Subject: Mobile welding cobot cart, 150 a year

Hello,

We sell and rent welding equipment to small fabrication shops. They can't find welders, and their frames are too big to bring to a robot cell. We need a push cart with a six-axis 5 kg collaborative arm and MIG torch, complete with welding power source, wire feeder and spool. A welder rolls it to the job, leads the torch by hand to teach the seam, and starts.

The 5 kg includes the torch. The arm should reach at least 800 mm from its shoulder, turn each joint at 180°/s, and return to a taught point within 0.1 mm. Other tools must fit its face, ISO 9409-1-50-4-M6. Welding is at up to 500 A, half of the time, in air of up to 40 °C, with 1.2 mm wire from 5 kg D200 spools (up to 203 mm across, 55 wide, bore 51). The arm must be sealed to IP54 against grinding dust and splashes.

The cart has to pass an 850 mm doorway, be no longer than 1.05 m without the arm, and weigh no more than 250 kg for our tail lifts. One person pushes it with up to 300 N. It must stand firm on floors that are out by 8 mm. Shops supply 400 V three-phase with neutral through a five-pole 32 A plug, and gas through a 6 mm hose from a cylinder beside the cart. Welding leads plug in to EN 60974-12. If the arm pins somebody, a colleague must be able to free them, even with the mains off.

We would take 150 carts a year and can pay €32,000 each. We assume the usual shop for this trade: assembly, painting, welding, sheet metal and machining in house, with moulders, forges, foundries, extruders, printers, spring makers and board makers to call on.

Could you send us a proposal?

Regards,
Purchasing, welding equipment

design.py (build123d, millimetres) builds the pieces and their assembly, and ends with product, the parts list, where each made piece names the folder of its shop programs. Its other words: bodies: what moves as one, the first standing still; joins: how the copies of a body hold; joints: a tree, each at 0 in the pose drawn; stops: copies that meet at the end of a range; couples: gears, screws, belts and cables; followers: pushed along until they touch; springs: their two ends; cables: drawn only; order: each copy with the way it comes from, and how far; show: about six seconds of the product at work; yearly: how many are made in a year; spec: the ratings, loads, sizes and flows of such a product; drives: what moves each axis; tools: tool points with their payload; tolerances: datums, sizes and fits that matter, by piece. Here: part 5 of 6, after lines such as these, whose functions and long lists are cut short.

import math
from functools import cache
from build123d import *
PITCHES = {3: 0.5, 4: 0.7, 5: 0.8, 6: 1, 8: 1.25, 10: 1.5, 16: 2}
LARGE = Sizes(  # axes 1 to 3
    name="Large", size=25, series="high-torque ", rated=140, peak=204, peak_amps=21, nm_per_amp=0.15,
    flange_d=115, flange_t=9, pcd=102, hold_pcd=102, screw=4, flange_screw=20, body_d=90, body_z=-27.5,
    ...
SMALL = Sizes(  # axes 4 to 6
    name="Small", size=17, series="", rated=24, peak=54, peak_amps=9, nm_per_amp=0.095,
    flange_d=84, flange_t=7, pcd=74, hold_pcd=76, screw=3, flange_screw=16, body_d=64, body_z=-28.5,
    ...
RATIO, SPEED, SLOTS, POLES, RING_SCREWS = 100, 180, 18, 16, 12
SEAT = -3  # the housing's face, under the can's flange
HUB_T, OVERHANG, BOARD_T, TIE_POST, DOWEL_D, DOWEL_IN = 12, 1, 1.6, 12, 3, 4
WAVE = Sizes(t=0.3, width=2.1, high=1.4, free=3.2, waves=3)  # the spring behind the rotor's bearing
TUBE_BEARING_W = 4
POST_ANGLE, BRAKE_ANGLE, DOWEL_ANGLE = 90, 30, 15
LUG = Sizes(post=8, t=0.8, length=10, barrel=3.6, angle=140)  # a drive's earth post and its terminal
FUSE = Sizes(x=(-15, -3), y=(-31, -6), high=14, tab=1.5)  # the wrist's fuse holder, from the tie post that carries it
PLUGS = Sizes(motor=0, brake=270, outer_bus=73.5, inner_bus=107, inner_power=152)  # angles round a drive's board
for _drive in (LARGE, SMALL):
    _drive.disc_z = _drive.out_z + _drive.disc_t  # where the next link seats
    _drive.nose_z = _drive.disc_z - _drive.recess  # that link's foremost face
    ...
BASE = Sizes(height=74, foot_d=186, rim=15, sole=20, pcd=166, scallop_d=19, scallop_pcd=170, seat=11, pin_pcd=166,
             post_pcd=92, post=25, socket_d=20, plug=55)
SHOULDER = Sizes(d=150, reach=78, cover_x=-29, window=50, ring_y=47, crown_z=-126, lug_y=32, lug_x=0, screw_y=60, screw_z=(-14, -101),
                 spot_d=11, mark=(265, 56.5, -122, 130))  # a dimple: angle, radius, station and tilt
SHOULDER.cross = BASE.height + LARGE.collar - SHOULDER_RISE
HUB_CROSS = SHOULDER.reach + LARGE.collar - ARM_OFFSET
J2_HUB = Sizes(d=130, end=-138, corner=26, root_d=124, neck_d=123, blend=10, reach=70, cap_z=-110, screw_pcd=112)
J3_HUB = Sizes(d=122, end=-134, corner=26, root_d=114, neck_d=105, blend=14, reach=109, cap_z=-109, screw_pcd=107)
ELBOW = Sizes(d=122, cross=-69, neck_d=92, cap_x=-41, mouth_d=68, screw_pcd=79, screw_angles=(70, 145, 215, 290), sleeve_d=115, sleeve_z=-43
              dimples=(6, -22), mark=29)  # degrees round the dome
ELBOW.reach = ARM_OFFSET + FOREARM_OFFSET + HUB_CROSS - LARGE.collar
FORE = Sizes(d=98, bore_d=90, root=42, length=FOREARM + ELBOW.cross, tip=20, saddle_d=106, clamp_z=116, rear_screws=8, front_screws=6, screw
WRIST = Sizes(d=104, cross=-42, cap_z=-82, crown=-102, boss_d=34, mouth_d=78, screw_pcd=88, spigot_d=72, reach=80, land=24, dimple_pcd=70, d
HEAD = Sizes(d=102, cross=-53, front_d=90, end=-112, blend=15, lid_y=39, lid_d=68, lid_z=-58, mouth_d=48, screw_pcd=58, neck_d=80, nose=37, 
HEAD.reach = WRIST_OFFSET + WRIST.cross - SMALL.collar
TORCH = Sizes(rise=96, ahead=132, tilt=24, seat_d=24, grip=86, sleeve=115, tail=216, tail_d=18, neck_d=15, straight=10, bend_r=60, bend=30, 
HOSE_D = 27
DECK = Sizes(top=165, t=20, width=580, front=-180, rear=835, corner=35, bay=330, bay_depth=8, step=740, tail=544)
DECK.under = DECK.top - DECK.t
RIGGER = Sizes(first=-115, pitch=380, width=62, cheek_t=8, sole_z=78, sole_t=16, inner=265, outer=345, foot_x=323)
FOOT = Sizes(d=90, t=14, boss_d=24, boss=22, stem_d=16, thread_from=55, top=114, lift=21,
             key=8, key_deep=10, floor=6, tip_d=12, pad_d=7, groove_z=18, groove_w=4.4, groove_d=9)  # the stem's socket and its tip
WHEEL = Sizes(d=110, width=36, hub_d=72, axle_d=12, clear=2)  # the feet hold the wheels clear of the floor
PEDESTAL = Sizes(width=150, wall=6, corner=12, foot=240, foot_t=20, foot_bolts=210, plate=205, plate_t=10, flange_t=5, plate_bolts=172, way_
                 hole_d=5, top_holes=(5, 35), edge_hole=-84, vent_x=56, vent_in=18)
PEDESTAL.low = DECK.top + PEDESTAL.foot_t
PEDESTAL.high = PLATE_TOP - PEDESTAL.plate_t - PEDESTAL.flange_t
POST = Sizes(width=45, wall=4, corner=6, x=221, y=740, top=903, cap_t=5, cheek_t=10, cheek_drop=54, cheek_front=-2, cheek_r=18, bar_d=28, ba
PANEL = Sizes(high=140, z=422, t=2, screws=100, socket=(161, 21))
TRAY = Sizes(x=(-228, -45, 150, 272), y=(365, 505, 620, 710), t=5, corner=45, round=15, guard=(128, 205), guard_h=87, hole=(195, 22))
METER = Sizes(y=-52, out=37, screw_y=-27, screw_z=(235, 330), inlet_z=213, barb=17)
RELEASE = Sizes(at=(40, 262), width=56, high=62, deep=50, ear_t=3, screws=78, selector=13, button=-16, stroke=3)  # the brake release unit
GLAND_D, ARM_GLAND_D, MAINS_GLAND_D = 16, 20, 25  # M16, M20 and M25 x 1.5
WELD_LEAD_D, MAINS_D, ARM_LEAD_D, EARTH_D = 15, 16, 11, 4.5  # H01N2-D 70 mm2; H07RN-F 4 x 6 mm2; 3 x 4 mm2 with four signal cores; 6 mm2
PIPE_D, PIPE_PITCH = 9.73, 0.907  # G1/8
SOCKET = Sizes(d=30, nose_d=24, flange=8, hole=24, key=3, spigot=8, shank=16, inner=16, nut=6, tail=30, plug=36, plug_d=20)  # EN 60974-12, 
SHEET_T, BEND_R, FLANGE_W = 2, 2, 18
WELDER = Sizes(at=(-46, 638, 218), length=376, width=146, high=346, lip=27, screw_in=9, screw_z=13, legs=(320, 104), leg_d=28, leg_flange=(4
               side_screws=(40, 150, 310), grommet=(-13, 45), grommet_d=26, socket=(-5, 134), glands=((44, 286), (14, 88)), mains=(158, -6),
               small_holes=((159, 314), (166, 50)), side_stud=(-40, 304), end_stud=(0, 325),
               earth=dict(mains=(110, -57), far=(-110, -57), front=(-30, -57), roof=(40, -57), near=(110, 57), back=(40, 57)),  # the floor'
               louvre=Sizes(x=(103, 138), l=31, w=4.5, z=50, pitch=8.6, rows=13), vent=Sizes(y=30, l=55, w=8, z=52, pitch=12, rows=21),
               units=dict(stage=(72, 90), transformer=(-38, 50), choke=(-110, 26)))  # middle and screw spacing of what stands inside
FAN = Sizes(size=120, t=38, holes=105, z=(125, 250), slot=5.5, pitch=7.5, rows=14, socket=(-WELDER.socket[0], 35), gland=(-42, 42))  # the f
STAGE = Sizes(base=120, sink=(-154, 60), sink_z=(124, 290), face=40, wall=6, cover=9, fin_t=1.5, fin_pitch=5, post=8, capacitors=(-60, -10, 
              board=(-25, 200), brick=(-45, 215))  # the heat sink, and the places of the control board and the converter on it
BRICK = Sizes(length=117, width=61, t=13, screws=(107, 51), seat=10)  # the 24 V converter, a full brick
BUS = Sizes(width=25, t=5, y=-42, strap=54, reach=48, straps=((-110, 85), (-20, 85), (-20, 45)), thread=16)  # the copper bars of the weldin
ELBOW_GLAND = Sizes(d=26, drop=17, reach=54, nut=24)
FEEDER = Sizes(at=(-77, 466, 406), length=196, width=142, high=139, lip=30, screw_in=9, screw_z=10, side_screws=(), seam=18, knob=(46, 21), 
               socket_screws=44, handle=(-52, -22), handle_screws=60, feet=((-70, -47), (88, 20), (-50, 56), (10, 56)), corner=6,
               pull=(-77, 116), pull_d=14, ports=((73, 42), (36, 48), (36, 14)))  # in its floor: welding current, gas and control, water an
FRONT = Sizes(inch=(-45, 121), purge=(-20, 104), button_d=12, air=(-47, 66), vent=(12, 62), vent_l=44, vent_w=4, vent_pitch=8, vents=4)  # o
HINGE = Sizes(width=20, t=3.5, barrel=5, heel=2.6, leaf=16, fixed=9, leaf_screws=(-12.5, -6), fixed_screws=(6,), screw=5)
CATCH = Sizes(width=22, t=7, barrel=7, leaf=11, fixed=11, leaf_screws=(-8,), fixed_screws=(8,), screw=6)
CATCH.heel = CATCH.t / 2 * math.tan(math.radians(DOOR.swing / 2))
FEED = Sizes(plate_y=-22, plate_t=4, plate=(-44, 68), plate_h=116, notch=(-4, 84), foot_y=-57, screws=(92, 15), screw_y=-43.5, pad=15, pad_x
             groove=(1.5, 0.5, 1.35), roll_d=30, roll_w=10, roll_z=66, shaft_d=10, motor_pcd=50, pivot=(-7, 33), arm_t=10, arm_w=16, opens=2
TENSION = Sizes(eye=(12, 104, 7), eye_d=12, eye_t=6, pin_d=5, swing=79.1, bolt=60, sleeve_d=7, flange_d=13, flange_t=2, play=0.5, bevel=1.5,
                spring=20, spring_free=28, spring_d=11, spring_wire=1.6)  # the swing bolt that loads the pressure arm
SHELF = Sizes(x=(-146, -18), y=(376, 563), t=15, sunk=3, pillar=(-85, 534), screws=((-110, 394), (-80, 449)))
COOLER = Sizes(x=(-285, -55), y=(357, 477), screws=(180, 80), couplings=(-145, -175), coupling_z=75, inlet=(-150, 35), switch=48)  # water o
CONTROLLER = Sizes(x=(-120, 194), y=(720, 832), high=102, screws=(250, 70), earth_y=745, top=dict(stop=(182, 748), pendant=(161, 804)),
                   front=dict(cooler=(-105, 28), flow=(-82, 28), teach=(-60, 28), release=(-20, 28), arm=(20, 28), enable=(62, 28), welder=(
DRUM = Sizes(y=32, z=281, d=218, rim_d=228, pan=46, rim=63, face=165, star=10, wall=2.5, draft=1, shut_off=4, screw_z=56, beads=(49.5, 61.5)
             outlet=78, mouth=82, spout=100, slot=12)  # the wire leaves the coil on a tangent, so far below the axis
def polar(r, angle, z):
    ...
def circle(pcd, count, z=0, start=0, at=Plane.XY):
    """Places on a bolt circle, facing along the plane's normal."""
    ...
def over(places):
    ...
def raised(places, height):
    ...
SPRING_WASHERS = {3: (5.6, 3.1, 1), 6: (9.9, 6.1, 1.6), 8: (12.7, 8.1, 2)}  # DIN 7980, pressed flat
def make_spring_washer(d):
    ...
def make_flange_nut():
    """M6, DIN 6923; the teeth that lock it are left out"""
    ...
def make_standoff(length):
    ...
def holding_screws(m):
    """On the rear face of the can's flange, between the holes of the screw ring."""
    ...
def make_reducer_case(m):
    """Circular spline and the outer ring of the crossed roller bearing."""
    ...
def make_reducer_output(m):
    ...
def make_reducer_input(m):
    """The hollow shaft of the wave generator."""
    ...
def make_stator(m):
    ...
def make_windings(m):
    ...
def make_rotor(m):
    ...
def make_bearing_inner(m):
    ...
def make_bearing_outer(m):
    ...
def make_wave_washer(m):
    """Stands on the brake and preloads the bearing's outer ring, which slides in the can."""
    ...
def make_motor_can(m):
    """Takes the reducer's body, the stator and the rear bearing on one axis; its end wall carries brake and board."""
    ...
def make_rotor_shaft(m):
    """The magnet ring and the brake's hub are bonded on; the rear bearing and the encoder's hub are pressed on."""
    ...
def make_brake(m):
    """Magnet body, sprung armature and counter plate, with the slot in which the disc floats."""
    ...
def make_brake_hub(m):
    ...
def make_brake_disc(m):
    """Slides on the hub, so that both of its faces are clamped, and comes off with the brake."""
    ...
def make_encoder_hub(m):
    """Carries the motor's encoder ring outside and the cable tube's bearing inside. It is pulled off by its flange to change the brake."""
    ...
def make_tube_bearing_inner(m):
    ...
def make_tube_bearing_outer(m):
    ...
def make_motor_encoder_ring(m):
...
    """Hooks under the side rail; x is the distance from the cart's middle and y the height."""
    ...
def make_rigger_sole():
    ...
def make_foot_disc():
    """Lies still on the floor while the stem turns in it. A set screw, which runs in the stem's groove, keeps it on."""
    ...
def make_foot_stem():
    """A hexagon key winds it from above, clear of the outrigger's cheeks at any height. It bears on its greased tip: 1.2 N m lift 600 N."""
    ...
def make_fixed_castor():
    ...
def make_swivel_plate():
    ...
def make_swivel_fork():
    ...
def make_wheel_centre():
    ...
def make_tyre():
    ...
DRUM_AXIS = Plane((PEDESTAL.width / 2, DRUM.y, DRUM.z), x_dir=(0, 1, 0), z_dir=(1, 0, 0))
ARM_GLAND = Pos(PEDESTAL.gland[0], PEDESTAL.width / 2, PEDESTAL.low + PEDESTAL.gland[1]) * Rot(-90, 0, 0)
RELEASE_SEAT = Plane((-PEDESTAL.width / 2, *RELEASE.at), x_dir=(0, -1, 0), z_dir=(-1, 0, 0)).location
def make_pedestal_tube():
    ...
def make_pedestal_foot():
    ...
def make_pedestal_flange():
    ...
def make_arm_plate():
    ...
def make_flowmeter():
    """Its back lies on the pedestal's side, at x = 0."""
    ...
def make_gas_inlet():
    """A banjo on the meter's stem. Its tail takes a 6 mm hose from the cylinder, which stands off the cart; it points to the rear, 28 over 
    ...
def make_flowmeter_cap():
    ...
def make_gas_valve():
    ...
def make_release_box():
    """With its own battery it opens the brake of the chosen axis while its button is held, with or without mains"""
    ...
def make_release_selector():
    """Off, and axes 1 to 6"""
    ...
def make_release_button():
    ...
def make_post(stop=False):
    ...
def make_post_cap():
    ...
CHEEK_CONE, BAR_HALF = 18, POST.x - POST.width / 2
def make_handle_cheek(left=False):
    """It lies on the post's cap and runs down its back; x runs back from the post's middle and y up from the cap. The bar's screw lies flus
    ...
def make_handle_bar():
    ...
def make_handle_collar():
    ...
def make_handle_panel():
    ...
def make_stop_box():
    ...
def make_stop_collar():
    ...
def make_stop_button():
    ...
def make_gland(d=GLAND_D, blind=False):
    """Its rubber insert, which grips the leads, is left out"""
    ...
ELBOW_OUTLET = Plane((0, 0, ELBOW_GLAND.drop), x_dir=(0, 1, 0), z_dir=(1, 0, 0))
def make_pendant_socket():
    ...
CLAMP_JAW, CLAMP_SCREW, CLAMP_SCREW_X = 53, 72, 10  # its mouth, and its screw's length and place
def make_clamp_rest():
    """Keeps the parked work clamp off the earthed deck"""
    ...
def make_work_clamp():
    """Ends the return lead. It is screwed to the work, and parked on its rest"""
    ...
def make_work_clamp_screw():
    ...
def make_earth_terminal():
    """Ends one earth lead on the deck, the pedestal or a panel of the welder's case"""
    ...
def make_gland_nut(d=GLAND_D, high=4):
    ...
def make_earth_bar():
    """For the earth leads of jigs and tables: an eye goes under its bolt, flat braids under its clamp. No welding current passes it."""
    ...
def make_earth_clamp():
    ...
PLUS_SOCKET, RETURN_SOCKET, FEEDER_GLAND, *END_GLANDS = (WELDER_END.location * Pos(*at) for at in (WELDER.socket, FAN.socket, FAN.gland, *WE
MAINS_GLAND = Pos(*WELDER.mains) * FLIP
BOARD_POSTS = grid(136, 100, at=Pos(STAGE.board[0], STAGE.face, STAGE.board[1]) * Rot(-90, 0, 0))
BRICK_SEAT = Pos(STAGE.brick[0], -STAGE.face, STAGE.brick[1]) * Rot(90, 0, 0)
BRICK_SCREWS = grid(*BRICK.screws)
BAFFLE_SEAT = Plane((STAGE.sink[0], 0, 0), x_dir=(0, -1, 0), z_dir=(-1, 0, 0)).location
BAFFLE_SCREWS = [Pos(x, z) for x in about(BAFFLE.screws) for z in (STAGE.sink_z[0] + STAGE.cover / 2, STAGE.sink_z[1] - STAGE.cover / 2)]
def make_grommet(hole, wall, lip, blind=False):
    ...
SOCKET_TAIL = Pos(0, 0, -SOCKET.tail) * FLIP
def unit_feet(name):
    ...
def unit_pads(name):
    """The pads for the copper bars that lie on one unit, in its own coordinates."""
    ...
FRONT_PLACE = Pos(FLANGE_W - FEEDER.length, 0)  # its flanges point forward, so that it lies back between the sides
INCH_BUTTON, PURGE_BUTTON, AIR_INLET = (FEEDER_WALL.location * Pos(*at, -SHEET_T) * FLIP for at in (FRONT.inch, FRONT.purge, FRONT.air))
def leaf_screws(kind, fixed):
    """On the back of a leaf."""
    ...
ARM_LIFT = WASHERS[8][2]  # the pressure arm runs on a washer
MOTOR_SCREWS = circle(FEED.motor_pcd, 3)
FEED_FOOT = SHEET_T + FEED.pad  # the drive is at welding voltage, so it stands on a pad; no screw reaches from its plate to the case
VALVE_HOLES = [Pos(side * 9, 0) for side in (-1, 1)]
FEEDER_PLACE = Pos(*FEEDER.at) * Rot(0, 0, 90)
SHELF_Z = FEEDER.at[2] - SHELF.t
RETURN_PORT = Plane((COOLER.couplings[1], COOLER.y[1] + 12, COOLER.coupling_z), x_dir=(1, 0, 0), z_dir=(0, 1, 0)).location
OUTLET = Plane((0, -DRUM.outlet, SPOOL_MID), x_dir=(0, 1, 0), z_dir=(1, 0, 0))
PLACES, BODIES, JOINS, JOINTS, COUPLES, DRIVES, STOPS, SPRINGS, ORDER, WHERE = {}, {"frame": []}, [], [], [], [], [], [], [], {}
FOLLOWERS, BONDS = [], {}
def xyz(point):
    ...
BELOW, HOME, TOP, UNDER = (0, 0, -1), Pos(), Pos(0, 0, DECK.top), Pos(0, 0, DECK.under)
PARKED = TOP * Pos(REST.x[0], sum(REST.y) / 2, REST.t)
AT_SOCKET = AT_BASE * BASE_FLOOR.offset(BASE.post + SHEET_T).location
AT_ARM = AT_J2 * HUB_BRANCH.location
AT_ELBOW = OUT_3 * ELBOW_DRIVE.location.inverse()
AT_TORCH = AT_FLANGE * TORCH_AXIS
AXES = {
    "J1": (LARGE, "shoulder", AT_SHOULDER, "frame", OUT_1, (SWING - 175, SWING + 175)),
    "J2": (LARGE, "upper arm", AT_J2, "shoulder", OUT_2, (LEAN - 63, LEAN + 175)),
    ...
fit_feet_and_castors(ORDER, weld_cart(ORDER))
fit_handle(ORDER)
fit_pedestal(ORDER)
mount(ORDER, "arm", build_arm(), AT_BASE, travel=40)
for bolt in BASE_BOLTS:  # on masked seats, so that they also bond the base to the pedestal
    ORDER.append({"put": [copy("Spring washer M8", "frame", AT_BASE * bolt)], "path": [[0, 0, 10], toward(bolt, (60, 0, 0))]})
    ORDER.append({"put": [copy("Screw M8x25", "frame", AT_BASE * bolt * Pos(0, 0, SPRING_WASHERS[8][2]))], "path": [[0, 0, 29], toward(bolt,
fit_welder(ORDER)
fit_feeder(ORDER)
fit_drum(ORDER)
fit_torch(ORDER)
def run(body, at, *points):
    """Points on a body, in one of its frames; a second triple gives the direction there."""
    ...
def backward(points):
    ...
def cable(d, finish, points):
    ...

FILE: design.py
def power_plug(m, angle, side):
    """The mouth of a power plug, which lies on the board and faces one way round it, and the direction out of it."""
    way = polar(1, angle + 90 * side, 0)
    return (*(Vector(polar(m.power_r, angle, m.rear_z - 4)) + Vector(way) * 8), *way)


LEAD_ANGLES = {"power": 40, "bus": 240, "earth": 320}  # how the three leads lie in a cable tube


def lug_mouth(host, at, lug):
    """The end of a terminal's barrel, and the direction out of it."""
    return run(host, at * lug, (0, -LUG.length, LUG.barrel / 2, 0, -1, 0))


def through_joint(axis, lead):
    """From the output side through the cable tube to the board's inner plug, or to its earth post. On axis 3 the power lead ends at the fuse."""
    m, host, at, link = AXES[axis][:4]
    off, bow = polar(m.tube_d / 6, LEAD_ANGLES[lead], 0)[:2], m.tube_z - m.bow
    if lead == "earth":
        end = run(host, at, polar(0.55 * m.power_r, 12, bow)) + backward(lug_mouth(host, at, earth_lugs(m)[1]))
    elif lead == "bus":
        end = run(host, at, polar(0.3 * m.bus_r, POST_ANGLE, bow), (-4.2, m.post_pcd / 2 - 4, m.rear_z - TIE_POST), (*polar(m.bus_r, PLUGS.inner_bus, m.rear_z - 5), 0, 0, 1))
    elif axis == "J3":
        end = run(host, at, polar(0.3 * m.power_r, 250, bow)) + run(host, at * FUSE_SEAT, (FUSE.x[0], sum(FUSE.y) / 2, 3, 1, 0, 0))
    else:
        end = run(host, at, polar(0.45 * m.power_r, 220, bow), polar(m.power_r, 198, m.rear_z - 9)) + backward(run(host, at, power_plug(m, PLUGS.inner_power, 1)))
    return run(link, at, (*off, m.head_z, 0, 0, -1)) + run(host, at, (*off, m.tube_z + 2, 0, 0, -1)) + end


def off_board(axis, lead, cross):
    """From the board's outer plug, or its earth post, round its edge toward the housing's branch.
    No cap lies over the boards of axes 4 and 6; a loop beside the can lets them be plugged before the drive goes in."""
    m, host, at = AXES[axis][:3]
    edge, start = m.board_d / 2 + (3.4 if m is SMALL else 4.2), []
    if lead == "power":
        points = [power_plug(m, m.power_angle, -1), polar(edge - 4, 3, m.rear_z - 4.5), polar(edge + 0.5, -10, m.rear_z + 5)]
    elif lead == "bus":
        points = [(*polar(m.bus_r, PLUGS.outer_bus, m.rear_z - 5), 0, 0, -1), polar(m.bus_r, 52, m.rear_z - 12), polar(edge - 3, 22, m.rear_z - 7), polar(edge + 0.2, 6, m.rear_z + 5)]
    else:
        start, points = lug_mouth(host, at, earth_lugs(m)[0]), [polar(edge + 1, -60, m.rear_z - 3), polar(edge + 1.5, -70, m.rear_z + 8)]
    if axis in ("J4", "J6"):
        r, shift = {"power": (edge + 4, 2), "bus": (edge + 1, -1), "earth": (edge + 7, 5)}[lead]
        points += [polar(r, angle, cross + dz) for angle, dz in ((-50, -14), (-85, -11), (-100, 1), (-85, 12), (-50, 10))[2 * (lead == "earth"):]] + [polar(edge, -16, cross + shift)]
    elif lead == "earth":
        points += [polar(edge + 2, -58, m.rear_z + 20), polar(edge + 5, -22, cross + 4)]
    else:
        points += [polar(edge + (3 if m is SMALL else 8), -8 if lead == "power" else 2, (m.rear_z + 2 * cross) / 3 - 3)]
    return start + run(host, at, *points)


def arm_leads():
    """48 V, CAN with the two stop lines, and the earth, from the base's socket from drive to drive, and each board's leads to its motor and brake"""
    leads, (_, host, at, *_) = [], AXES["J3"]
    for lead, side, large, small, finish in (("power", -2.5, 4, 2.6, "red plastic"), ("bus", 2.5, 3, 2.6, "#7a4aa0 plastic"), ("earth", 7, 3.6, 2.4, EARTH_CORE)):
        supply = run("frame", AT_SOCKET, (*polar(4, LEAD_ANGLES[lead], -10), 0, 0, -1))
        up_the_arm = run("upper arm", AT_ARM, (side, 0, J2_HUB.reach + 6, 0, 0, 1), (side, 0, ARM_TOP + 20, 0, 0, 1))
        along_forearm = run("forearm", AT_ELBOW, (0, side, FORE_END, 0, 0, 1))
        leads += [cable(large, finish, supply + through_joint("J1", lead)),
                  cable(large, finish, off_board("J1", lead, SHOULDER.cross) + through_joint("J2", lead)),
                  cable(large, finish, off_board("J2", lead, HUB_CROSS) + up_the_arm + backward(off_board("J3", lead, HUB_CROSS))),
                  cable(small, finish, backward(through_joint("J3", lead)) + backward(off_board("J4", lead, ELBOW.cross))),
                  cable(small, finish, backward(through_joint("J4", lead)) + along_forearm + backward(off_board("J5", lead, WRIST.cross))),
                  cable(small, finish, backward(through_joint("J5", lead)) + backward(off_board("J6", lead, HEAD.cross)))]
    leads.append(cable(4, "red plastic", run(host, at, power_plug(LARGE, PLUGS.inner_power, 1)) + run(host, at * FUSE_SEAT, (sum(FUSE.x) / 2, FUSE.y[1], -3, 0, -1, 0))))
    for m, host, at, *_ in AXES.values():
        for k, colour in zip((-1, 0, 1), ("brown plastic", "black plastic", "grey plastic")):  # the motor's phases
            x, y = (m.post_pcd - 1) / 2 + (-0.6 if k else 1.1), k * 1.1
            leads.append(cable(m.lead_d / 3, colour, run(host, at, (x, y, m.stack_z - m.stack - m.coils, 0, 0, -1), (x, y, m.can_z, 0, 0, -1), (m.plug_r, m.phase_pitch * k, m.board_z + 9, 0, 0, -1))))
        for k, colour in ((-1, "red plastic"), (1, "black plastic")):  # the brake's coil
            leads.append(cable(1.2, colour, run(host, at, polar(m.brake_d / 2, PLUGS.brake - 45, m.can_z - 6 - k), polar(m.plug_r - 1, PLUGS.brake - 18, m.can_z - 6 - k),
                                                (k, -m.plug_r, m.board_z + 6, 0, 0, -1))))
    return leads


HOSE_DROP = (-147, 267)  # where the hose hangs plumb behind the arm


def torch_hose():
    """Wire liner, water-cooled conductor, gas, water and the teach button's pair in one sleeve, 1.5 m long, and its cuff on the torch's tail.
    It slides through the eyes of both clips: the arch over the wrist, the curl at the elbow and the drop behind the arm share their slack."""
    cuff = run("flange", AT_TORCH, *[(0, 0, z - TORCH.tail, 0, 0, -1) for z in (8, 8 - TORCH.cuff)])
    way = (cuff + run("flange", AT_ELBOW, (49, -193, 315), (12, -157, 242))
           + run("forearm", AT_ELBOW, (1, -91, 181), (0, -84, FORE.clamp_z + 14, 0, 0, -1), (0, -84, FORE.clamp_z - 14, 0, 0, -1))
           + run("elbow", AT_ELBOW, (-30, -84, 28), (-30, -95, -24), (4, -114, -56), (56, -97, -79))
           + run("elbow", AT_ELBOW * ELBOW_CLIP * clip_eye(ELBOW.d, True), (0, -11, 0, 0, 1, 0), (0, 11, 0, 0, 1, 0))
           + run("upper arm", HOME, (-106, 222, 972), (*HOSE_DROP, 850, 0, 0, -1))
           + free((*HOSE_DROP, 670, 0, 0, -1), (-124, 245, 605), (-82, 260, 585), (-40, 456, 590)) + in_feeder((*FEEDER.wire, FEEDER.high + 3, 0, 0, -1)))
    return [cable(HOSE_D, RUBBER, way), cable(HOSE_D + 3, RUBBER, cuff)]


EARTH_CORE, RUBBER = "#9ab820 plastic", "black rubber"


def free(*points):
    return run("frame", HOME, *points)


def in_feeder(*points):
    return run("frame", FEEDER_PLACE, *points)


def in_welder(*points):
    return run("frame", Pos(*WELDER.at), *points)


def out_of_welder(end, fitting, *reaches, aside=0):
    return run("frame", Pos(*WELDER.at) * Rot(0, 0, 180 * end) * fitting, *[(0, aside, reach, 0, 0, 1) for reach in reaches])


def into_feeder(k, dx=0, dy=0):
    return in_feeder(*[(FEEDER.ports[k][0] + dx, FEEDER.ports[k][1] + dy, z, 0, 0, 1) for z in (-22, 10)])


def controller(socket):
    """A socket on the controller's front or top."""
    if socket in CONTROLLER.top:
        return free((*CONTROLLER.top[socket], DECK.top + CONTROLLER.high + 10, 0, 0, -1))
    x, z = CONTROLLER.front[socket]
    return free((x, CONTROLLER.y[0] - 10, DECK.top + z, 0, 1, 0))

def torch_socket(angle, drop=10):
    """Into the side of the torch's socket."""
    x, y, z = polar(FEEDER.socket_d / 2 - 1, angle, FEEDER.high - drop)
    return in_feeder((FEEDER.wire[0] + x, FEEDER.wire[1] + y, z, -x, -y, 0))


LAID = DECK.top + TRAY.t + WELD_LEAD_D / 2 + 0.5  # a lead that lies on the tray


def welding_leads():
    """From the welder's socket to the feeder, and in that to the torch socket; and back from the work clamp."""
    port = FEEDER.ports[0]
    return [cable(WELD_LEAD_D, RUBBER, points) for points in (
        out_of_welder(0, PLUS_SOCKET, SOCKET.plug - 2) + free((212, 633, 314, 0, 0, -1), (216, 633, 232, 0.1, 0, -1), (236, 586, LAID, 0.2, -1, 0), (248, 470, LAID, 0, -1, 0), (195, 418, LAID, -1, 0, 0),
                                                              (60, 450, LAID, -1, 0.35, 0), (-50, 492, 192), (-108, 512, 240))
        + in_feeder((*port, -95, 0, 0, 1), (*port, 2 - SOCKET.plug, 0, 0, 1)),
        in_feeder((*port, SOCKET.tail, 0, 0, 1), (71, 37, 82), (56, 2, 121)) + torch_socket(45, 12),
        out_of_welder(1, RETURN_SOCKET, SOCKET.plug - 2) + free((-322, 612, 226, -0.5, -0.8, -0.8)) + run("frame", PARKED, (12, 36, 19, 0, -1, 0)))]


def earth_leads():
    """From the controller to the deck, and from there to the pedestal. From the mains lead to the welder's floor, and from a stud of its own there to each panel,
    with slack to lift that off"""
    ends = {name: run("frame", place, (0, -18, 3, 0, -1, 0)) for name, place in BONDS.items()}
    ways = {"near": ((148, 60, 13), (158, 64, 45), (160, 66, 200, 0, 0, 1), (162, 64, 296), (174, 44, 324)),
            "far": ((-149, -60, 14), (-150, -65, 48), (-136, -65, 120), (-136, -65, 200, 0, 0, 1), (-140, -64, 298), (-166, -46, 325)),
            "front": ((8, -61, 13), (18, -65, 45), (16, -65, 120), (-8, -65, 190), (-40, -67, 250, 0, 0, 1)),
            "back": ((78, 61, 13), (88, 65, 45), (70, 65, 125), (-8, 65, 190), (-40, 67, 250, 0, 0, 1)),
            "roof": ((78, -61, 13), (88, -65, 45), (84, -65, 150), (50, -65, 270), (54, -62, 318), (70, -58, 336))}
    return [cable(EARTH_D, EARTH_CORE, start + way + backward(end)) for start, way, end in (
        (free((CONTROLLER.x[0] - 6, CONTROLLER.earth_y, DECK.top + 20, -1, 0, 0)), free((-160, 760, DECK.top + 10)), ends["deck"]),
        (ends["deck strap"], [], ends["pedestal"]),
        (backward(out_of_welder(0, MAINS_GLAND, -10, aside=7)), in_welder((157, -32, 26), (150, -52, 14)), ends["floor mains"]),
        *[(ends[f"floor {name}"], in_welder(*way), ends[name]) for name, way in ways.items()])]


def welder_leads():
    """From the bridge to the transformer's primary; from the link to the converter, and from that to the control module; from there to the fans"""
    brick_y, brick_top, fan_x = -STAGE.face - BRICK.t / 2, SHEET_T + STAGE.brick[1] + BRICK.width / 2, SHEET_T + FAN.t - WELDER.length / 2
    leads = [cable(5, RUBBER, in_welder((-24, 38, z, 0, 1, 0), (-17, 54, z), (0, 60, z), (17, 53, z), (24, STAGE.face - 4, z, 0, -1, 0))) for z in (35, 55)]
    leads += [cable(4, RUBBER, in_welder((62, -19, 315, 0, -1, 0), (62, brick_y, 290, 0, 0, -1), (62, brick_y, brick_top, 0, 0, -1))),
              cable(5, RUBBER, in_welder((-20, brick_y, brick_top, 0, 0, 1), (-20, brick_y, 286, 0, 0, 1), (-20, -20, 310, 0, 1, 0), (-20, BOARD_Y - 1, 298, 0, 1, 0)))]
    for k, fan_z in enumerate(FAN.z):
        for dy, colour in ((0, "red plastic"), (2, RUBBER)):
            y = 56 + 4 * k + dy
            leads.append(cable(1.5, colour, in_welder((BOARD_EDGE, BOARD_Y, 150 + 10 * k + dy, -1, 0, 0), (-84, y, 97, -1, 0, 0), (-118, y, fan_z - 5), (fan_x, 55, fan_z + 35 + dy, -1, 0, 0))))
    return leads


BOARD_Y, BOARD_EDGE = STAGE.face + STAGE.post + 1, WELDER.units["stage"][0] + STAGE.board[0] - 75


def cart_leads():
    wire, spout, valve, (x, y, z) = FEEDER.wire, DRUM_AXIS.location * OUTLET.location, WHERE["Gas solenoid-1"], ARM_GLAND.position
    switch, front = TOP * RETURN_PORT, FEEDER_PLACE * FRONT_PLACE
    leads = [
        # mains, bus and enable to the welder; stop button; pendant socket
        cable(MAINS_D, RUBBER, run("frame", WHERE["Mains gland-1"] * ELBOW_OUTLET.location, (0, 0, 13, 0, 0, 1), (0, 0, ELBOW_GLAND.reach - 2, 0, 0, 1)) + free((194, 660, 186, 0, 1, -0.2)) + controller("welder")),
        cable(10, RUBBER, in_welder((132, -2, 52, 1, 0, 0)) + out_of_welder(0, MAINS_GLAND, -10, ELBOW_GLAND.drop, aside=-2)),
        cable(10, RUBBER, in_welder((BOARD_EDGE + 150, BOARD_Y, WELDER.glands[0][1], 1, 0, 0)) + out_of_welder(0, END_GLANDS[0], -10, 16)
              + free((178, 682, 480, 0, 0, -1), (177, 682, 275, 0, 0, -1)) + controller("bus")),
        cable(7, RUBBER, in_welder((105, BOARD_Y, 132, 0, 0, -1), (136, 42, 96)) + out_of_welder(0, END_GLANDS[1], -10, 16)
              + free((178, 653, 286, 0, 0, -1), (176, 658, 232, 0, 0, -1), (140, 658, 184, -1, 0, -0.2), (88, 666, 182, -1, 0.4, 0)) + controller("enable")),
        cable(5, RUBBER, free((POST.x + POST.width / 2, POST.y + 8, POST.stop_z, -1, 0, 0), (BAR_HALF - 3, POST.y + 8, POST.stop_z, -1, 0, 0), (*CONTROLLER.top["stop"], POST.stop_z - 18, 0, 0, -1)) + controller("stop")),
        cable(6, RUBBER, free((PANEL.socket[0], POST.y + POST.width / 2 + 10, PANEL.z + PANEL.socket[1], 0, 1, 0), (*CONTROLLER.top["pendant"], 410, 0, 0, -1)) + controller("pendant")),
        # the arm's cable, with a loop in the pedestal that lets the arm be lifted and unplugged
        cable(ARM_LEAD_D, RUBBER, run("frame", AT_SOCKET, (0, 0, BASE.plug, 0, 0, 1)) + free((-35, 25, 310, -1, 0, -1.2), (-48, -20, 262, 0.3, -1, -0.5), (0, -48, z, 1, 0, 0),
                                                                                            (x, 5, z, 0, 1, 0), (x, y + 20, z, 0, 1, 0), (32, 410, 196, 0, 1, -0.1), (24, 560, 186, 0, 1, 0)) + controller("arm")),
        # the brake release unit's lead, the cooler's supply and its flow switch's pair
        cable(6, RUBBER, run("frame", RELEASE_SEAT, (-RELEASE.width / 2 - 8, 0, RELEASE.deep / 2, -1, 0, 0)) + free((-70, 150, 225), (-25, 380, 196), (-20, 520, 196, 0, 1, 0)) + controller("release")),
        cable(7, RUBBER, free((COOLER.inlet[0], COOLER.y[1] + 14, DECK.top + COOLER.inlet[1], 0, 1, 0), (-135, 600, DECK.top + TRAY.t + 4)) + controller("cooler")),
        cable(3.5, RUBBER, run("frame", switch, (0, 10.5, 32, 0, 0, 1)) + free((-165, 560, 204), (-110, 630, 192)) + controller("flow")),
        # gas, blow-out air, the buttons' pairs, and the wire with its conduit
        cable(5, "blue plastic", free((-PEDESTAL.width / 2 - 24, METER.y + 5, 299, 0, 1, 0), (-98, 70, 302), (-50, 320, 280), (-42, 455, 262, 0, 1, 0), (-70, 492, 268), (-112, 489, 310), (-124, 496, 355))
              + into_feeder(1, -3) + in_feeder((18, 54, 80), (-22, 62, 106), (-52, 64, 110), (-68, 62, 110)) + run("frame", valve, (-24, 0, -10, 1, 0, 0))),
        cable(5, "blue plastic", run("frame", valve, (24, 0, -10, 1, 0, 0)) + in_feeder((-58, -14, 118), (-25, -34, 126)) + torch_socket(175)),
        cable(5, "blue plastic", run("frame", front * AIR_INLET, (0, 0, -16, 0, 0, -1)) + in_feeder((-54, -57, 88), (-46, -60, 118), (-20, -58, 128)) + torch_socket(215)),
        cable(3, RUBBER, run("frame", front * INCH_BUTTON, (0, 0, -16, 0, 0, -1)) + torch_socket(192, 15)),
        cable(3, RUBBER, run("frame", front * PURGE_BUTTON, (0, 0, -16, 0, 0, -1)) + in_feeder((-30, -18, 116)) + torch_socket(158, 16)),
        cable(3, RUBBER, backward(controller("teach")) + free((-58, 590, 192), (-56, 520, 232), (-72, 508, 320)) + into_feeder(2, 0, 3.8) + in_feeder((34, 31, 38), (20, 32, 90), (-4, 4, 122), (-8, -20, 128)) + torch_socket(140)),
        cable(6, RUBBER, run("frame", spout, (0, 0, DRUM.mouth, 0, 0, 1), (0, 0, DRUM.spout + 2, 0, 0, 1)) + free((128, 200, 208), (60, 395, 218), (-12, 462, 252)) + in_feeder((*wire, -70, 0, 0, 1), (*wire, FEED_FOOT - 10, 0, 0, 1))),
        cable(1.2, "copper", run("frame", spout, (-12, 0, 19), (0, 0, DRUM.mouth + 2))),
        cable(1.2, "copper", in_feeder((wire[0] + 0.3, wire[1], FEED_FOOT - 10), (wire[0] + 0.3, wire[1], FEEDER.high)))]
    for d, aside, port, inside in ((6, 2.2, (3, 0), in_feeder((38, 57, 42), (14, 63, 58), (-18, 60, 62), (-40, 35, 62, 0, -1, 0))),  # feed motor
                                   (2.5, -2.2, (1, -4.5), in_feeder((30, 42, 60), (6, 34, 100)) + run("frame", valve, (0, 0, -52, 0, 0, 1)))):  # gas solenoid
        leads.append(cable(d, RUBBER, in_welder((BOARD_EDGE + 12 + 2 * aside, BOARD_Y, 132, 0, 0, -1), (-84, 48, 78 - 1.2 * aside, -1, 0, -0.4), (-140, 45 - aside, 48)) + out_of_welder(1, FEEDER_GLAND, -10, 18, aside=aside)
                           + free((-278 - aside, 668, 272), (-276 - aside, 625, 288), (-262 - aside, 560, 300), (-215, 516 - aside, 320), (-140 - 8 * aside, 510 - 2 * aside, 340)) + into_feeder(1, *port) + inside))
    starts = (free((COOLER.couplings[0], COOLER.y[1] + 12, DECK.top + COOLER.coupling_z, 0, 1, 0), (-140, 506, 254), (-122, 504, 280), (-98, 500, 318)),
              run("frame", switch, (0, 0, COOLER.switch, 0, 0, 1)) + free((-174, 556, 256), (-160, 548, 280), (-128, 518, 300), (-100, 510, 322)))
    for start, dx, colour in zip(starts, (-2.8, 2.8), ("blue plastic", "red plastic")):  # water out and back
        leads.append(cable(5, colour, start + free((-90, 502 + dx, 355, 0, 0, 1)) + into_feeder(2, dx, -1) + in_feeder((36 + dx, 24, 36), (30 + dx, 25, 90), (16 + dx, 4, 122 + dx)) + torch_socket(100, 12 - dx)))
    return welding_leads() + earth_leads() + welder_leads() + leads


# ================================================================ pieces
def made(name, material, finish, folder=None, **more):
    return {name: {"folder": folder or name.lower().replace(" ", "_"), "material": material, "finish": finish, **more}}


def bought(what, *parts):
    """The parts of one unit as sold: (name, material, finish, grams, threads...)."""
    return {name: {"bought": what, "material": material, "finish": finish, "grams": grams, **({"threads": sum(threads, [])} if threads else {})} for name, material, finish, grams, *threads in parts}


def thread(d, places, length, male=False, pitch=None):
    """Threads that run down the z of each place."""
    return [{"male": male, "d": d, "pitch": pitch or PITCHES[d], "from": xyz(place), "to": xyz(place * Pos(0, 0, -length))} for place in places]


def drive_pieces(m):
    n, g = m.name, m.grams
    return {
        **bought(f"strain wave reducer, {m.series}hollow unit {m.size}, {RATIO} to 1, peak {m.peak} N m, bore {m.hollow_d}", (f"{n} reducer", "alloy steel", "grey steel", g["case"], thread(3, raised(holding_screws(m), SEAT), m.flange_t)),
                 (f"{n} reducer output", "bearing steel", "bright steel", g["output"], thread(m.out_thread, circle(m.out_pcd, RING_SCREWS, m.out_z), 2 * m.out_thread)),
                 (f"{n} wave generator", "alloy steel", "bright steel", g["input"], thread(3, over(circle(m.input_pcd, 6, m.input_z)), 4.5))),
        **bought(f"frameless torque motor {m.stator_d} x {m.stack}, bore {m.hub_d}, {m.motor_nm} N m, {m.nm_per_amp} N m/A, 48 V", (f"{n} stator", "laminated silicon steel", "steel", g["stack"]),
                 (f"{n} windings", "copper, potted", "copper", g["coils"]), (f"{n} rotor", "steel ring with neodymium magnets", "nickel", g["rotor"])),
        **bought(f"spring-applied ring brake {m.brake_nm} N m, 48 V, bore {m.journal_d - 1}", (f"{n} brake", "steel", "blackened steel", g["brake"]), (f"{n} brake disc", "steel", "bright steel", g["disc"]),
                 (f"{n} brake hub", "steel", "bright steel", g["hub"])),
        **bought(f"thin-section ball bearing {m.tube_bearing}-2Z, {m.tube_d} x {m.tube_seat_d} x {TUBE_BEARING_W}",
                 (f"{n} tube bearing inner", "bearing steel", "bright steel", g["race"]), (f"{n} tube bearing outer", "bearing steel", "bright steel", 2 * g["race"])),
        f"{n} wave washer": {"bought": f"wave spring washer for a {m.seat_d} bearing, {WAVE.free} high when free", "material": "spring steel", "finish": "steel", "flexible": True},
        **bought(f"magnetic encoder ring and reader {m.ring_d}, absolute 17 bit, 3.3 V", (f"{n} motor encoder ring", "steel", "blackened steel", g["ring"]), (f"{n} motor encoder reader", "FR4", "blue", g["reader"])),
        **bought(f"magnetic encoder ring and reader {m.ring_d}, absolute 19 bit, 3.3 V",
                 (f"{n} output encoder ring", "steel", "blackened steel", g["ring"], thread(3, ring_screw(m), (m.ring_d - m.tube_d) / 2 - 0.1)), (f"{n} output encoder reader", "FR4", "blue", g["reader"])),
        f"{n} bearing inner": {"bought": f"BEARING {m.bearing}"}, f"{n} bearing outer": {"bought": f"BEARING {m.bearing}"},
        **made(f"{n} motor can", ALUMINIUM, "aluminium"), **made(f"{n} rotor shaft", "alloy steel 42CrMo4", "bright steel"), **made(f"{n} output disc", ALUMINIUM, "aluminium"),
        **made(f"{n} cable tube", "stainless steel 304", "bright steel"), **made(f"{n} encoder hub", "steel C45", "bright steel"), **made(f"{n} drive board", "FR4", "green")}


ALUMINIUM, CASTING, STEEL, SHEET, NYLON = "aluminium 6061-T6", "aluminium A356", "mild steel S235", "steel DC01", "PA12"
ORANGE, BLACK, RED, CASE_ORANGE, GREY = "#f5862a paint", "#1c1c1e paint", "#dc2a26 paint", "#ea5a1c paint", "#5c5c60 paint"
FAMILIES = [  # material, finish, pieces
    (CASTING, ORANGE, "Shoulder housing, J2 housing, J3 housing, Upper arm, Elbow housing, Forearm, Head housing"),
    (CASTING, BLACK, "Base, Wrist housing"),
    (ALUMINIUM, ORANGE, "J1 collar, J2 collar, Nose, Torch mount"),
    (ALUMINIUM, "aluminium", "J3 collar, Forearm root"),
    (ALUMINIUM, BLACK, "Wrist collar, Flange cup, Tool flange, Handle bar, Handle collar, Welder leg, Feeder pillar"), (ALUMINIUM, "#303134 paint", "Torch bracket, Torch clamp"),
    (NYLON, BLACK, "Shoulder cover, J2 cap, J3 cap, Wrist cap, Head lid, Elbow sleeve, Elbow hose clip, Forearm hose clip, Spare clip foot, Hose strap, Drum pan"),
    ("ABS", "black plastic", "Drum lid"),
    (NYLON, ORANGE, "Elbow cap"), (NYLON, GREY, "Corner guard, Welder handle"), (NYLON, "black plastic", "Spool hub"),
    ("felt", "black felt", "J1 seam ring, J2 seam ring, J3 seam ring, Wrist seam ring, Nose seal"),
    ("foam", "black foam", "J2 cap gasket, J3 cap gasket, Elbow cap gasket, Wrist cap gasket, Head lid gasket"),
    (STEEL, BLACK, "Deck, Side rail, Cross rail, Castor pad, Outrigger cheek, Outrigger sole, Right post, Left post, Post cap, Handle cheek, Pedestal foot, Pedestal tube, Pedestal flange, "
                   "Arm plate, Earth bar, Welder tray, Drum plate, Spool spindle, Foot disc"),
    (STEEL, "zinc steel", "Feed plate, Pressure arm, Rod anchor, Spool retainer, Spring cup, Socket plate"),
    (SHEET, BLACK, "Handle panel, Welder end, Welder fan wall, Feeder end"), (SHEET, CASE_ORANGE, "Welder side, Welder lid"),
    (SHEET, RED, "Feeder floor, Feeder roof, Feeder back, Feeder door, Feeder panel"),
    ("steel C45", "zinc steel", "Foot stem, Thrust ring"), ("alloy steel 42CrMo4", "blackened steel", "Drive roll"), ("spring steel", "steel", "Spool spring, Pressure spring"),
    ("phenolic laminate", "black plastic", "Feeder shelf, Feed pad, Clamp rest"), ("cork", "cork", "Brake washer"),
    (STEEL, BLACK, "Left handle cheek"), ("steel C45", "zinc steel", "Pressure cup"), ("copper", "copper", "Bus strap, Socket bar"), ("phenolic laminate", "black plastic", "Baffle"),
    (SHEET, BLACK, "Feeder front"), (STEEL, BLACK, "Earth clamp")]
STANDARDS = {"Screw": "ISO4762", "Button screw": "ISO7380", "Flat screw": "ISO10642", "Set screw": "ISO4026", "Tapping screw": "TAPPING", "Dowel": "ISO2338", "Nut": "ISO4032",
             "Clinch nut": "CLINCH", "Clinch stud": "STUD", "Insert": "INSERT", "Washer": "ISO7089"}
BRIGHT = ("Washer M10", "Screw M8x20", "Screw M8x25", "Screw M10x20", "Screw M10x30", "Screw M10x35", "Button screw M4x6", "Button screw M4x8", "Button screw M6x16", "Button screw M6x25")


def pieces():
    listed = {**drive_pieces(LARGE), **drive_pieces(SMALL), "Lock nut M16": {"bought": "ISO4035 M16", "finish": "blackened steel"}, "Lock nut M6": {"bought": "ISO7040 M6"},
              "Pressure knob": {"bought": "DIN466 M5"}, "Door magnet": {"bought": "MAGNET 12x2"}}
    for d, (outside, hole, t) in SPRING_WASHERS.items():
        listed |= bought(f"spring lock washer M{d}, DIN 7980, square section, {hole} x {outside} x {t}", (f"Spring washer M{d}", "spring steel", "zinc steel", round(0.006 * t * (outside ** 2 - hole ** 2), 1)))
    for length in (LARGE.post, SMALL.post, TIE_POST, STAGE.post):
        listed |= bought(f"hexagon standoff M3 x {length}, male and female", (f"Standoff M3x{length}", "brass", "nickel", length / 5, thread(3, [HOME], 4.5, True), thread(3, [Pos(0, 0, length)], min(7, length - 2))))
    for name, d, high in (("Gland nut", GLAND_D, 4), ("Socket nut", SOCKET.shank, SOCKET.nut), ("Base socket nut", BASE.socket_d, 4), ("Mains gland nut", MAINS_GLAND_D, 4)):
        listed |= bought(f"lock nut M{d} x 1.5", (name, "brass", "nickel", round(d * high / 11), thread(d, [Pos(0, 0, high)], high, pitch=1.5)))
    listed |= bought(f"panel nut M{FRONT.button_d} x 1", ("Panel nut", "brass", "nickel", 3, thread(FRONT.button_d, [Pos(0, 0, 3)], 3, pitch=1)))
    for material, finish, names in FAMILIES:
        for name in names.split(", "):
            listed |= made(name, material, finish)
    for name in ("Welder floor", "Welder roof"):
        listed |= made(name, SHEET, BLACK, "welder_pan")
    for name in PLACES:
        kind, _, size = name.rpartition(" ")
        if kind in STANDARDS:
            listed[name] = {"bought": f"{STANDARDS[kind]} {size}"}
            if name in BRIGHT or name.startswith("Flat screw M4"):  # the heads on the links are painted to match
                listed[name]["finish"] = "zinc steel" if name in BRIGHT else ORANGE
    listed["Foot stem"]["threads"] = thread(FOOT.stem_d, [Pos(0, 0, FOOT.top)], FOOT.top - FOOT.thread_from, True)
    listed["Outrigger sole"]["threads"] = thread(FOOT.stem_d, [Pos(0, 0, RIGGER.sole_t)], RIGGER.sole_t)
    for kind, frame in (("Fixed", [("Fixed castor fork", "steel", BLACK, 620)]), ("Swivel", [("Swivel castor plate", "steel", BLACK, 380), ("Swivel castor fork", "steel", BLACK, 520)])):
        listed |= bought(f"{kind.lower()} plate castor{' with brake' * (kind == 'Swivel')} {WHEEL.d} x {WHEEL.width}, polyurethane, 150 kg", *frame,
                         (f"{kind} castor wheel", "PA6", "black plastic", 150), (f"{kind} castor tyre", "polyurethane", "#e0302a plastic", 220))
    gland, units = thread(GLAND_D, [HOME], 8, True, 1.5), {name: thread(6, unit_feet(name), 10) + thread(8, unit_pads(name), BUS.thread) for name in WELDER.units}
    neck = thread(FRONT.button_d, [HOME], 10, True, 1)
    for what, *parts in [
        ("emergency stop station, twist release, 2 NC", ("Stop box", "PC", "black plastic", 90, thread(4, [Pos(0, 8, z) * Rot(0, -90, 0) for z in (-10, 10)], 12)),
         ("Stop collar", "PC", "yellow plastic", 12), ("Stop button", "PC", "red plastic", 14)),
        ("cable gland M16 x 1.5", ("Cable gland", "PA6", "black plastic", 9, gland)),
        ("teach pendant socket M16, 12 poles", ("Pendant socket", "brass", "chrome", 22, thread(GLAND_D, [HOME], 10, True, 1.5))),
        ("screw work clamp 500 A for 70 mm2", ("Work clamp", "brass", "brass", 480, thread(10, [Pos(CLAMP_SCREW_X, 0, -CLAMP_JAW)], 14)),
         ("Work clamp screw", "steel", "zinc steel", 55, thread(10, [HOME], CLAMP_SCREW - 12, True))),
        ("earth ring terminal 6 mm2, M6", ("Earth terminal", "copper", "nickel", 2)),
        ("rubber grommet for a 9 hole", ("Lead grommet", "rubber", "black rubber", 1)),
        ("serrated flange nut M6, class 8, zinc plated, DIN 6923", ("Earth nut", "steel", "zinc steel", 3.8, thread(6, [Pos(0, 0, 6)], 6))),
        ("two-way earth tag 1 to 2.5 mm2, M3 eye", ("Arm terminal", "copper", "nickel", 1.1)),
        ("mini blade fuse holder with fixing tab, and fuse 10 A 58 V", ("Fuse holder", "PA66", "black plastic", 7)),
        ("brake release unit with its own battery, 48 V 1.3 A out, axis selector and guarded hold-to-run button", ("Release box", "PC", "#2a2a2c plastic", 240),
         ("Release selector", "PC", "black plastic", 4), ("Release button", "PC", "yellow plastic", 2)),
        ("water flow switch G1/8, reed contact 24 V, shut over 0.7 l/min", ("Flow switch", "brass", "brass", 55, thread(PIPE_D, [HOME], 8, True, PIPE_PITCH))),
        ("self-adhesive EPDM foam tape 1.5 thick", ("Shoulder seal", "foam", "black foam", 0.5)),
        ("wire inlet guide M8", ("Wire guide", "brass", "brass", 20, thread(8, [Pos(0, 0, 12)], 12, True))),
        ("gas solenoid valve 24 V 5 W", ("Gas solenoid", "brass", "brass", 130, thread(4, VALVE_HOLES, 8))),
        ("gas flowmeter 0 to 25 l/min with needle valve and side inlet for a 6 mm hose", ("Flowmeter", "aluminium", BLACK, 160), ("Flowmeter cap", "brass", "chrome", 20),
         ("Gas inlet", "brass", "brass", 11), ("Gas valve", "brass", "brass", 40)),
        ("welding wire 1.2 mm on spool D200, 5 kg", ("Spool", "PS", "black plastic", 300), ("Wire coil", "steel", "copper", 5000)),
        ("inverter power stage 400 V 500 A", ("Power stage", "aluminium", "aluminium", 6300, units["stage"], thread(3, BOARD_POSTS, 5),
                                              thread(3, [BRICK_SEAT * place for place in BRICK_SCREWS], STAGE.wall + 1), thread(4, [BAFFLE_SEAT * place for place in BAFFLE_SCREWS], 9))),
        ("pulse welding control module 24 V, with a 12 A feed motor driver", ("Welder control board", "FR4", "green", 220)),
        ("DC converter, full brick, 400 to 800 V in, 24 V 20 A out", ("Converter", "aluminium and potting", "black plastic", 230)),
        ("welding transformer 20 kHz 500 A", ("Transformer", "ferrite and copper", "copper", 3200, units["transformer"])),
        ("output choke 500 A", ("Choke", "iron and copper", "copper", 1900, units["choke"])),
        ("high-pressure axial fan 120 x 120 x 38, 24 V 48 W, 430 m3/h, 350 Pa", ("Fan", "PBT", "black plastic", 370)),
        ("insulated welding panel socket with plug, EN 60974-12, 50 to 70 mm2, 500 A at half duty", ("Welding socket", "PA66", "black plastic", 6),
         ("Socket contact", "brass", "brass", 60, thread(SOCKET.shank, [Pos(0, 0, -12)], SOCKET.tail - 12, True, 1.5), thread(10, [SOCKET_TAIL], BUS.thread)),
         ("Welding plug", "brass and rubber", "black rubber", 60)),
        ("inner insulating shell of a welding panel socket", ("Socket insulator", "PA66", "black plastic", 7)),
        ("elbow cable gland M25 x 1.5, for 13 to 18", ("Mains gland", "PA6", "black plastic", 38, thread(MAINS_GLAND_D, [HOME], 10, True, 1.5))),
        ("cable gland M20 x 1.5, for 6 to 13", ("Arm gland", "PA6", "black plastic", 13, thread(ARM_GLAND_D, [HOME], 8, True, 1.5))),
        ("cable gland M16 x 1.5 with blanking insert", ("Blind gland", "PA6", "black plastic", 10, gland)),
        ("hybrid panel socket M23, 2 x 30 A, earth to the shell and 4 signal poles", ("Base socket", "brass", "nickel", 45, thread(BASE.socket_d, [HOME], 10, True, 1.5), thread(23, [Pos(0, 0, 16)], 12, True, 1))),
        ("hybrid plug M23, 2 x 30 A, earth to the shell and 4 signal poles", ("Base plug", "brass", "nickel", 80, thread(23, [Pos(0, 0, 16)], 11, pitch=1))),
        ("knurled hand nut M10, 36 x 8", ("Spool nut", "steel", "zinc steel", 58, thread(10, [Pos(0, 0, 8)], 8))),
        ("knurled thumb screw M3 x 16, low head", ("Lid screw", "steel", "blackened steel", 3, thread(3, [HOME], 16, True))),
        ("blind rubber grommet for a 26 hole", ("Blind grommet", "rubber", "black rubber", 6)),
        ("compact torch water cooler 230 V 200 W, tank 1.5 l", ("Cooler", "steel", BLACK, 7500, thread(6, over(COOLER_SCREWS) + [Pos(*at, SHELF_Z - DECK.top) for at in SHELF.screws], 12),
                                                               thread(PIPE_D, [RETURN_PORT], 10, pitch=PIPE_PITCH))),
        ("robot controller 400 V with main switch, 32 A slow fuses, 48 V 1500 W supply, braking shunt, safety relays, flow and brake release inputs, and 230 V outlet",
         ("Controller", "steel", "#4a4b4e paint", 5000, thread(6, over(CONTROLLER_SCREWS), 12))),
        ("insulated wire feed gear motor 24 V 4.2 A, 2 N m, 240 rpm", ("Feed motor", "steel can on a nylon gear case", "dark grey paint", 1150, thread(4, MOTOR_SCREWS, 9)),
         ("Feed motor shaft", "steel", "bright steel", 30)),
        ("pressure roll 30 x 10 on stud M8", ("Pressure roll stud", "steel", "bright steel", 18, thread(8, [Pos(0, 0, ARM_LIFT + FEED.arm_t)], 9, True)), ("Pressure roll", "bearing steel", "bright steel", 45)),
        ("shoulder screw 8 x 12, M6", ("Pivot screw", "steel", "blackened steel", 10, thread(6, [HOME], 11, True))),
        ("swing bolt DIN 444 B, M5 x 60", ("Swing bolt", "steel", "zinc steel", 12, thread(5, [Pos(0, 0, TENSION.bolt)], 22, True))),
        ("knurled thumb screw M4 x 6", ("Door knob", "steel", "black plastic", 6, thread(4, [HOME], 6, True))),
        ("small surface hinge 25 x 20, M3 from behind", *[(f"Hinge {leaf} leaf", "zinc", "chrome", 5, thread(3, leaf_screws(HINGE, leaf == "fixed"), HINGE.t)) for leaf in ("door", "fixed")]),
        ("pivoting ball catch 22 x 22 with stop at 110 degrees, M3 from behind",
         *[(f"Catch {leaf} leaf", "zinc", BLACK, 9, thread(3, leaf_screws(CATCH, leaf == "fixed"), CATCH.screw)) for leaf in ("door", "fixed")]),
        ("red push button M12, momentary, 24 V", ("Inch button", "PA6", "#a8281e plastic", 5, neck)),
        ("grey push button M12, momentary, 24 V", ("Purge button", "PA6", "#5c5c60 plastic", 5, neck)),
        ("bulkhead air coupling M12 with check valve, for a 5 mm hose", ("Air coupling", "brass", "brass", 22, neck)),
        ("diamond locating pin with shoulder, shank 4 n6 x 6, head 5.92 x 6, hardened", ("Diamond pin", "steel", "bright steel", 1.5)),
        ("diamond locating pin with shoulder, shank 3 n6 x 8, head 3.92 x 4, hardened", ("Small diamond pin", "steel", "bright steel", 0.7)),
        ("bridge handle 60, M4", ("Feeder handle", "PA6", "#dc2a26 plastic", 14, thread(4, over([Pos(0, side * FEEDER.handle_screws / 2) for side in (-1, 1)]), 9))),
        ("central torch socket with guide tube", ("Torch socket", "brass and PA6", "black plastic", 110)),
        ("water-cooled MIG machine torch 500 A with keyed, insulated body and teach button", ("Torch body", "PA6 and brass", "#2a2a2c plastic", 260, thread(14, [Pos(0, 0, 4)], 16, pitch=1)),
         ("Torch button", "PA6", "#f5862a plastic", 15), ("Torch tail", "stainless steel", "chrome", 150)),
        ("torch neck 30 degrees with nozzle and contact tip 1.2", ("Torch neck", "copper in stainless steel", "chrome", 110, thread(14, [Pos(0, 0, 4)], 14, True, 1)),
         ("Insulator", "ceramic", "black plastic", 14), ("Nozzle", "brass", "brass", 48), ("Contact tip", "copper", "copper", 24))]:
        listed |= bought(what, *parts)
    return listed


def placed(name, piece):
    return [place * piece for place in PLACES[name]]


if __name__ == "__main__":
    assembly = Compound(children=[
        *placed("Deck", make_deck()),  # Deck
        *placed("Side rail", make_side_rail()),  # Side rail
        *placed("Cross rail", make_cross_rail()),  # Cross rail
        *placed("Castor pad", make_castor_pad()),  # Castor pad
        *placed("Outrigger cheek", make_rigger_cheek()),  # Outrigger cheek
        *placed("Outrigger sole", make_rigger_sole()),  # Outrigger sole
        *placed("Right post", make_post(stop=True)),  # Right post
        *placed("Post cap", make_post_cap()),  # Post cap
        *placed("Handle cheek", make_handle_cheek()),  # Handle cheek
        *placed("Left post", make_post()),  # Left post
        *placed("Left handle cheek", make_handle_cheek(left=True)),  # Left handle cheek
        *placed("Foot disc", make_foot_disc()),  # Foot disc
        *placed("Foot stem", make_foot_stem()),  # Foot stem
        *placed("Fixed castor fork", make_fixed_castor()),  # Fixed castor fork
        *placed("Fixed castor wheel", make_wheel_centre()),  # Fixed castor wheel
        *placed("Fixed castor tyre", make_tyre()),  # Fixed castor tyre
        *placed("Swivel castor plate", make_swivel_plate()),  # Swivel castor plate
        *placed("Swivel castor fork", make_swivel_fork()),  # Swivel castor fork
        *placed("Swivel castor wheel", make_wheel_centre()),  # Swivel castor wheel
        *placed("Swivel castor tyre", make_tyre()),  # Swivel castor tyre
        *placed("Handle bar", make_handle_bar()),  # Handle bar
        *placed("Handle collar", make_handle_collar()),  # Handle collar
        *placed("Handle panel", make_handle_panel()),  # Handle panel
        *placed("Pendant socket", make_pendant_socket()),  # Pendant socket
        *placed("Gland nut", make_gland_nut()),  # Gland nut

        *placed("Lead grommet", make_grommet(POST.lead_d, POST.wall, 1.5)),  # Lead grommet
        *placed("Stop box", make_stop_box()),  # Stop box
        *placed("Stop collar", make_stop_collar()),  # Stop collar
        *placed("Stop button", make_stop_button()),  # Stop button
        *placed("Pedestal foot", make_pedestal_foot()),  # Pedestal foot
        *placed("Pedestal tube", make_pedestal_tube()),  # Pedestal tube
        *placed("Pedestal flange", make_pedestal_flange()),  # Pedestal flange
        *placed("Arm plate", make_arm_plate()),  # Arm plate
        *placed("Cable gland", make_gland()),  # Cable gland
        *placed("Arm gland", make_gland(ARM_GLAND_D)),  # Arm gland
        *placed("Blind gland", make_gland(blind=True)),  # Blind gland
        *placed("Flowmeter", make_flowmeter()),  # Flowmeter
        *placed("Flowmeter cap", make_flowmeter_cap()),  # Flowmeter cap
        *placed("Gas inlet", make_gas_inlet()),  # Gas inlet
        *placed("Gas valve", make_gas_valve()),  # Gas valve
        *placed("Release box", make_release_box()),  # Release box
        *placed("Release selector", make_release_selector()),  # Release selector
        *placed("Release button", make_release_button()),  # Release button
        *placed("Earth bar", make_earth_bar()),  # Earth bar
        *placed("Earth clamp", make_earth_clamp()),  # Earth clamp
        *placed("Clamp rest", make_clamp_rest()),  # Clamp rest
        *placed("Work clamp", make_work_clamp()),  # Work clamp
        *placed("Work clamp screw", make_work_clamp_screw()),  # Work clamp screw
        *placed("Earth terminal", make_earth_terminal()),  # Earth terminal
        *placed("Earth nut", make_flange_nut()),  # Earth nut
        *placed("J2 housing", make_hub_housing(J2_HUB)),  # J2 housing
        *placed("Upper arm", make_upper_arm()),  # Upper arm
        *placed("Large reducer", make_reducer_case(LARGE)),  # Large reducer
        *placed("Large reducer output", make_reducer_output(LARGE)),  # Large reducer output
        *placed("Large wave generator", make_reducer_input(LARGE)),  # Large wave generator
        *placed("Large rotor shaft", make_rotor_shaft(LARGE)),  # Large rotor shaft
        *placed("Large rotor", make_rotor(LARGE)),  # Large rotor
        *placed("Large bearing inner", make_bearing_inner(LARGE)),  # Large bearing inner
        *placed("Large bearing outer", make_bearing_outer(LARGE)),  # Large bearing outer
        *placed("Large motor can", make_motor_can(LARGE)),  # Large motor can
        *placed("Large stator", make_stator(LARGE)),  # Large stator
        *placed("Large windings", make_windings(LARGE)),  # Large windings
        *placed("Large brake", make_brake(LARGE)),  # Large brake
        *placed("Large brake disc", make_brake_disc(LARGE)),  # Large brake disc
        *placed("Large brake hub", make_brake_hub(LARGE)),  # Large brake hub
        *placed("Large wave washer", make_wave_washer(LARGE)),  # Large wave washer
        *placed("Large encoder hub", make_encoder_hub(LARGE)),  # Large encoder hub
        *placed("Large tube bearing inner", make_tube_bearing_inner(LARGE)),  # Large tube bearing inner
        *placed("Large tube bearing outer", make_tube_bearing_outer(LARGE)),  # Large tube bearing outer
        *placed("Large motor encoder ring", make_motor_encoder_ring(LARGE)),  # Large motor encoder ring
        *placed("Standoff M3x25", make_standoff(25)),  # Standoff M3x25
        *placed("Large output disc", make_output_disc(LARGE)),  # Large output disc
        *placed("Large cable tube", make_cable_tube(LARGE)),  # Large cable tube
        *placed("Large drive board", make_drive_board(LARGE)),  # Large drive board
        *placed("Large motor encoder reader", make_encoder_reader(LARGE)),  # Large motor encoder reader
        *placed("Large output encoder reader", make_encoder_reader(LARGE)),  # Large output encoder reader
        *placed("Standoff M3x12", make_standoff(12)),  # Standoff M3x12
        *placed("Arm terminal", make_arm_terminal()),  # Arm terminal
        *placed("Spring washer M3", make_spring_washer(3)),  # Spring washer M3
        *placed("Fuse holder", make_fuse_holder()),  # Fuse holder
        *placed("Large output encoder ring", make_output_encoder_ring(LARGE)),  # Large output encoder ring
        *placed("J2 seam ring", make_seam_ring(LARGE, J2_HUB.d)),  # J2 seam ring
        *placed("J3 housing", make_hub_housing(J3_HUB)),  # J3 housing
        *placed("J3 seam ring", make_seam_ring(LARGE, J3_HUB.d)),  # J3 seam ring
        *placed("Shoulder housing", make_shoulder_housing()),  # Shoulder housing
        *placed("J2 collar", make_collar("Shoulder")),  # J2 collar
        *placed("Shoulder seal", make_shoulder_seal()),  # Shoulder seal
        *placed("Shoulder cover", make_shoulder_cover()),  # Shoulder cover
        *placed("J1 seam ring", make_seam_ring(LARGE, SHOULDER.d)),  # J1 seam ring
        *placed("Base", make_base()),  # Base
        *placed("Thrust ring", make_thrust_ring()),  # Thrust ring
        *placed("Socket plate", make_socket_plate()),  # Socket plate
        *placed("Base socket", make_base_socket()),  # Base socket
        *placed("Base socket nut", make_gland_nut(BASE.socket_d)),  # Base socket nut
        *placed("Base plug", make_base_plug()),  # Base plug
        *placed("J1 collar", make_collar("Base")),  # J1 collar
        *placed("Elbow housing", make_elbow_housing()),  # Elbow housing
        *placed("J3 collar", make_collar("Elbow")),  # J3 collar
        *placed("Small reducer", make_reducer_case(SMALL)),  # Small reducer
        *placed("Small reducer output", make_reducer_output(SMALL)),  # Small reducer output
        *placed("Small wave generator", make_reducer_input(SMALL)),  # Small wave generator
        *placed("Small rotor shaft", make_rotor_shaft(SMALL)),  # Small rotor shaft
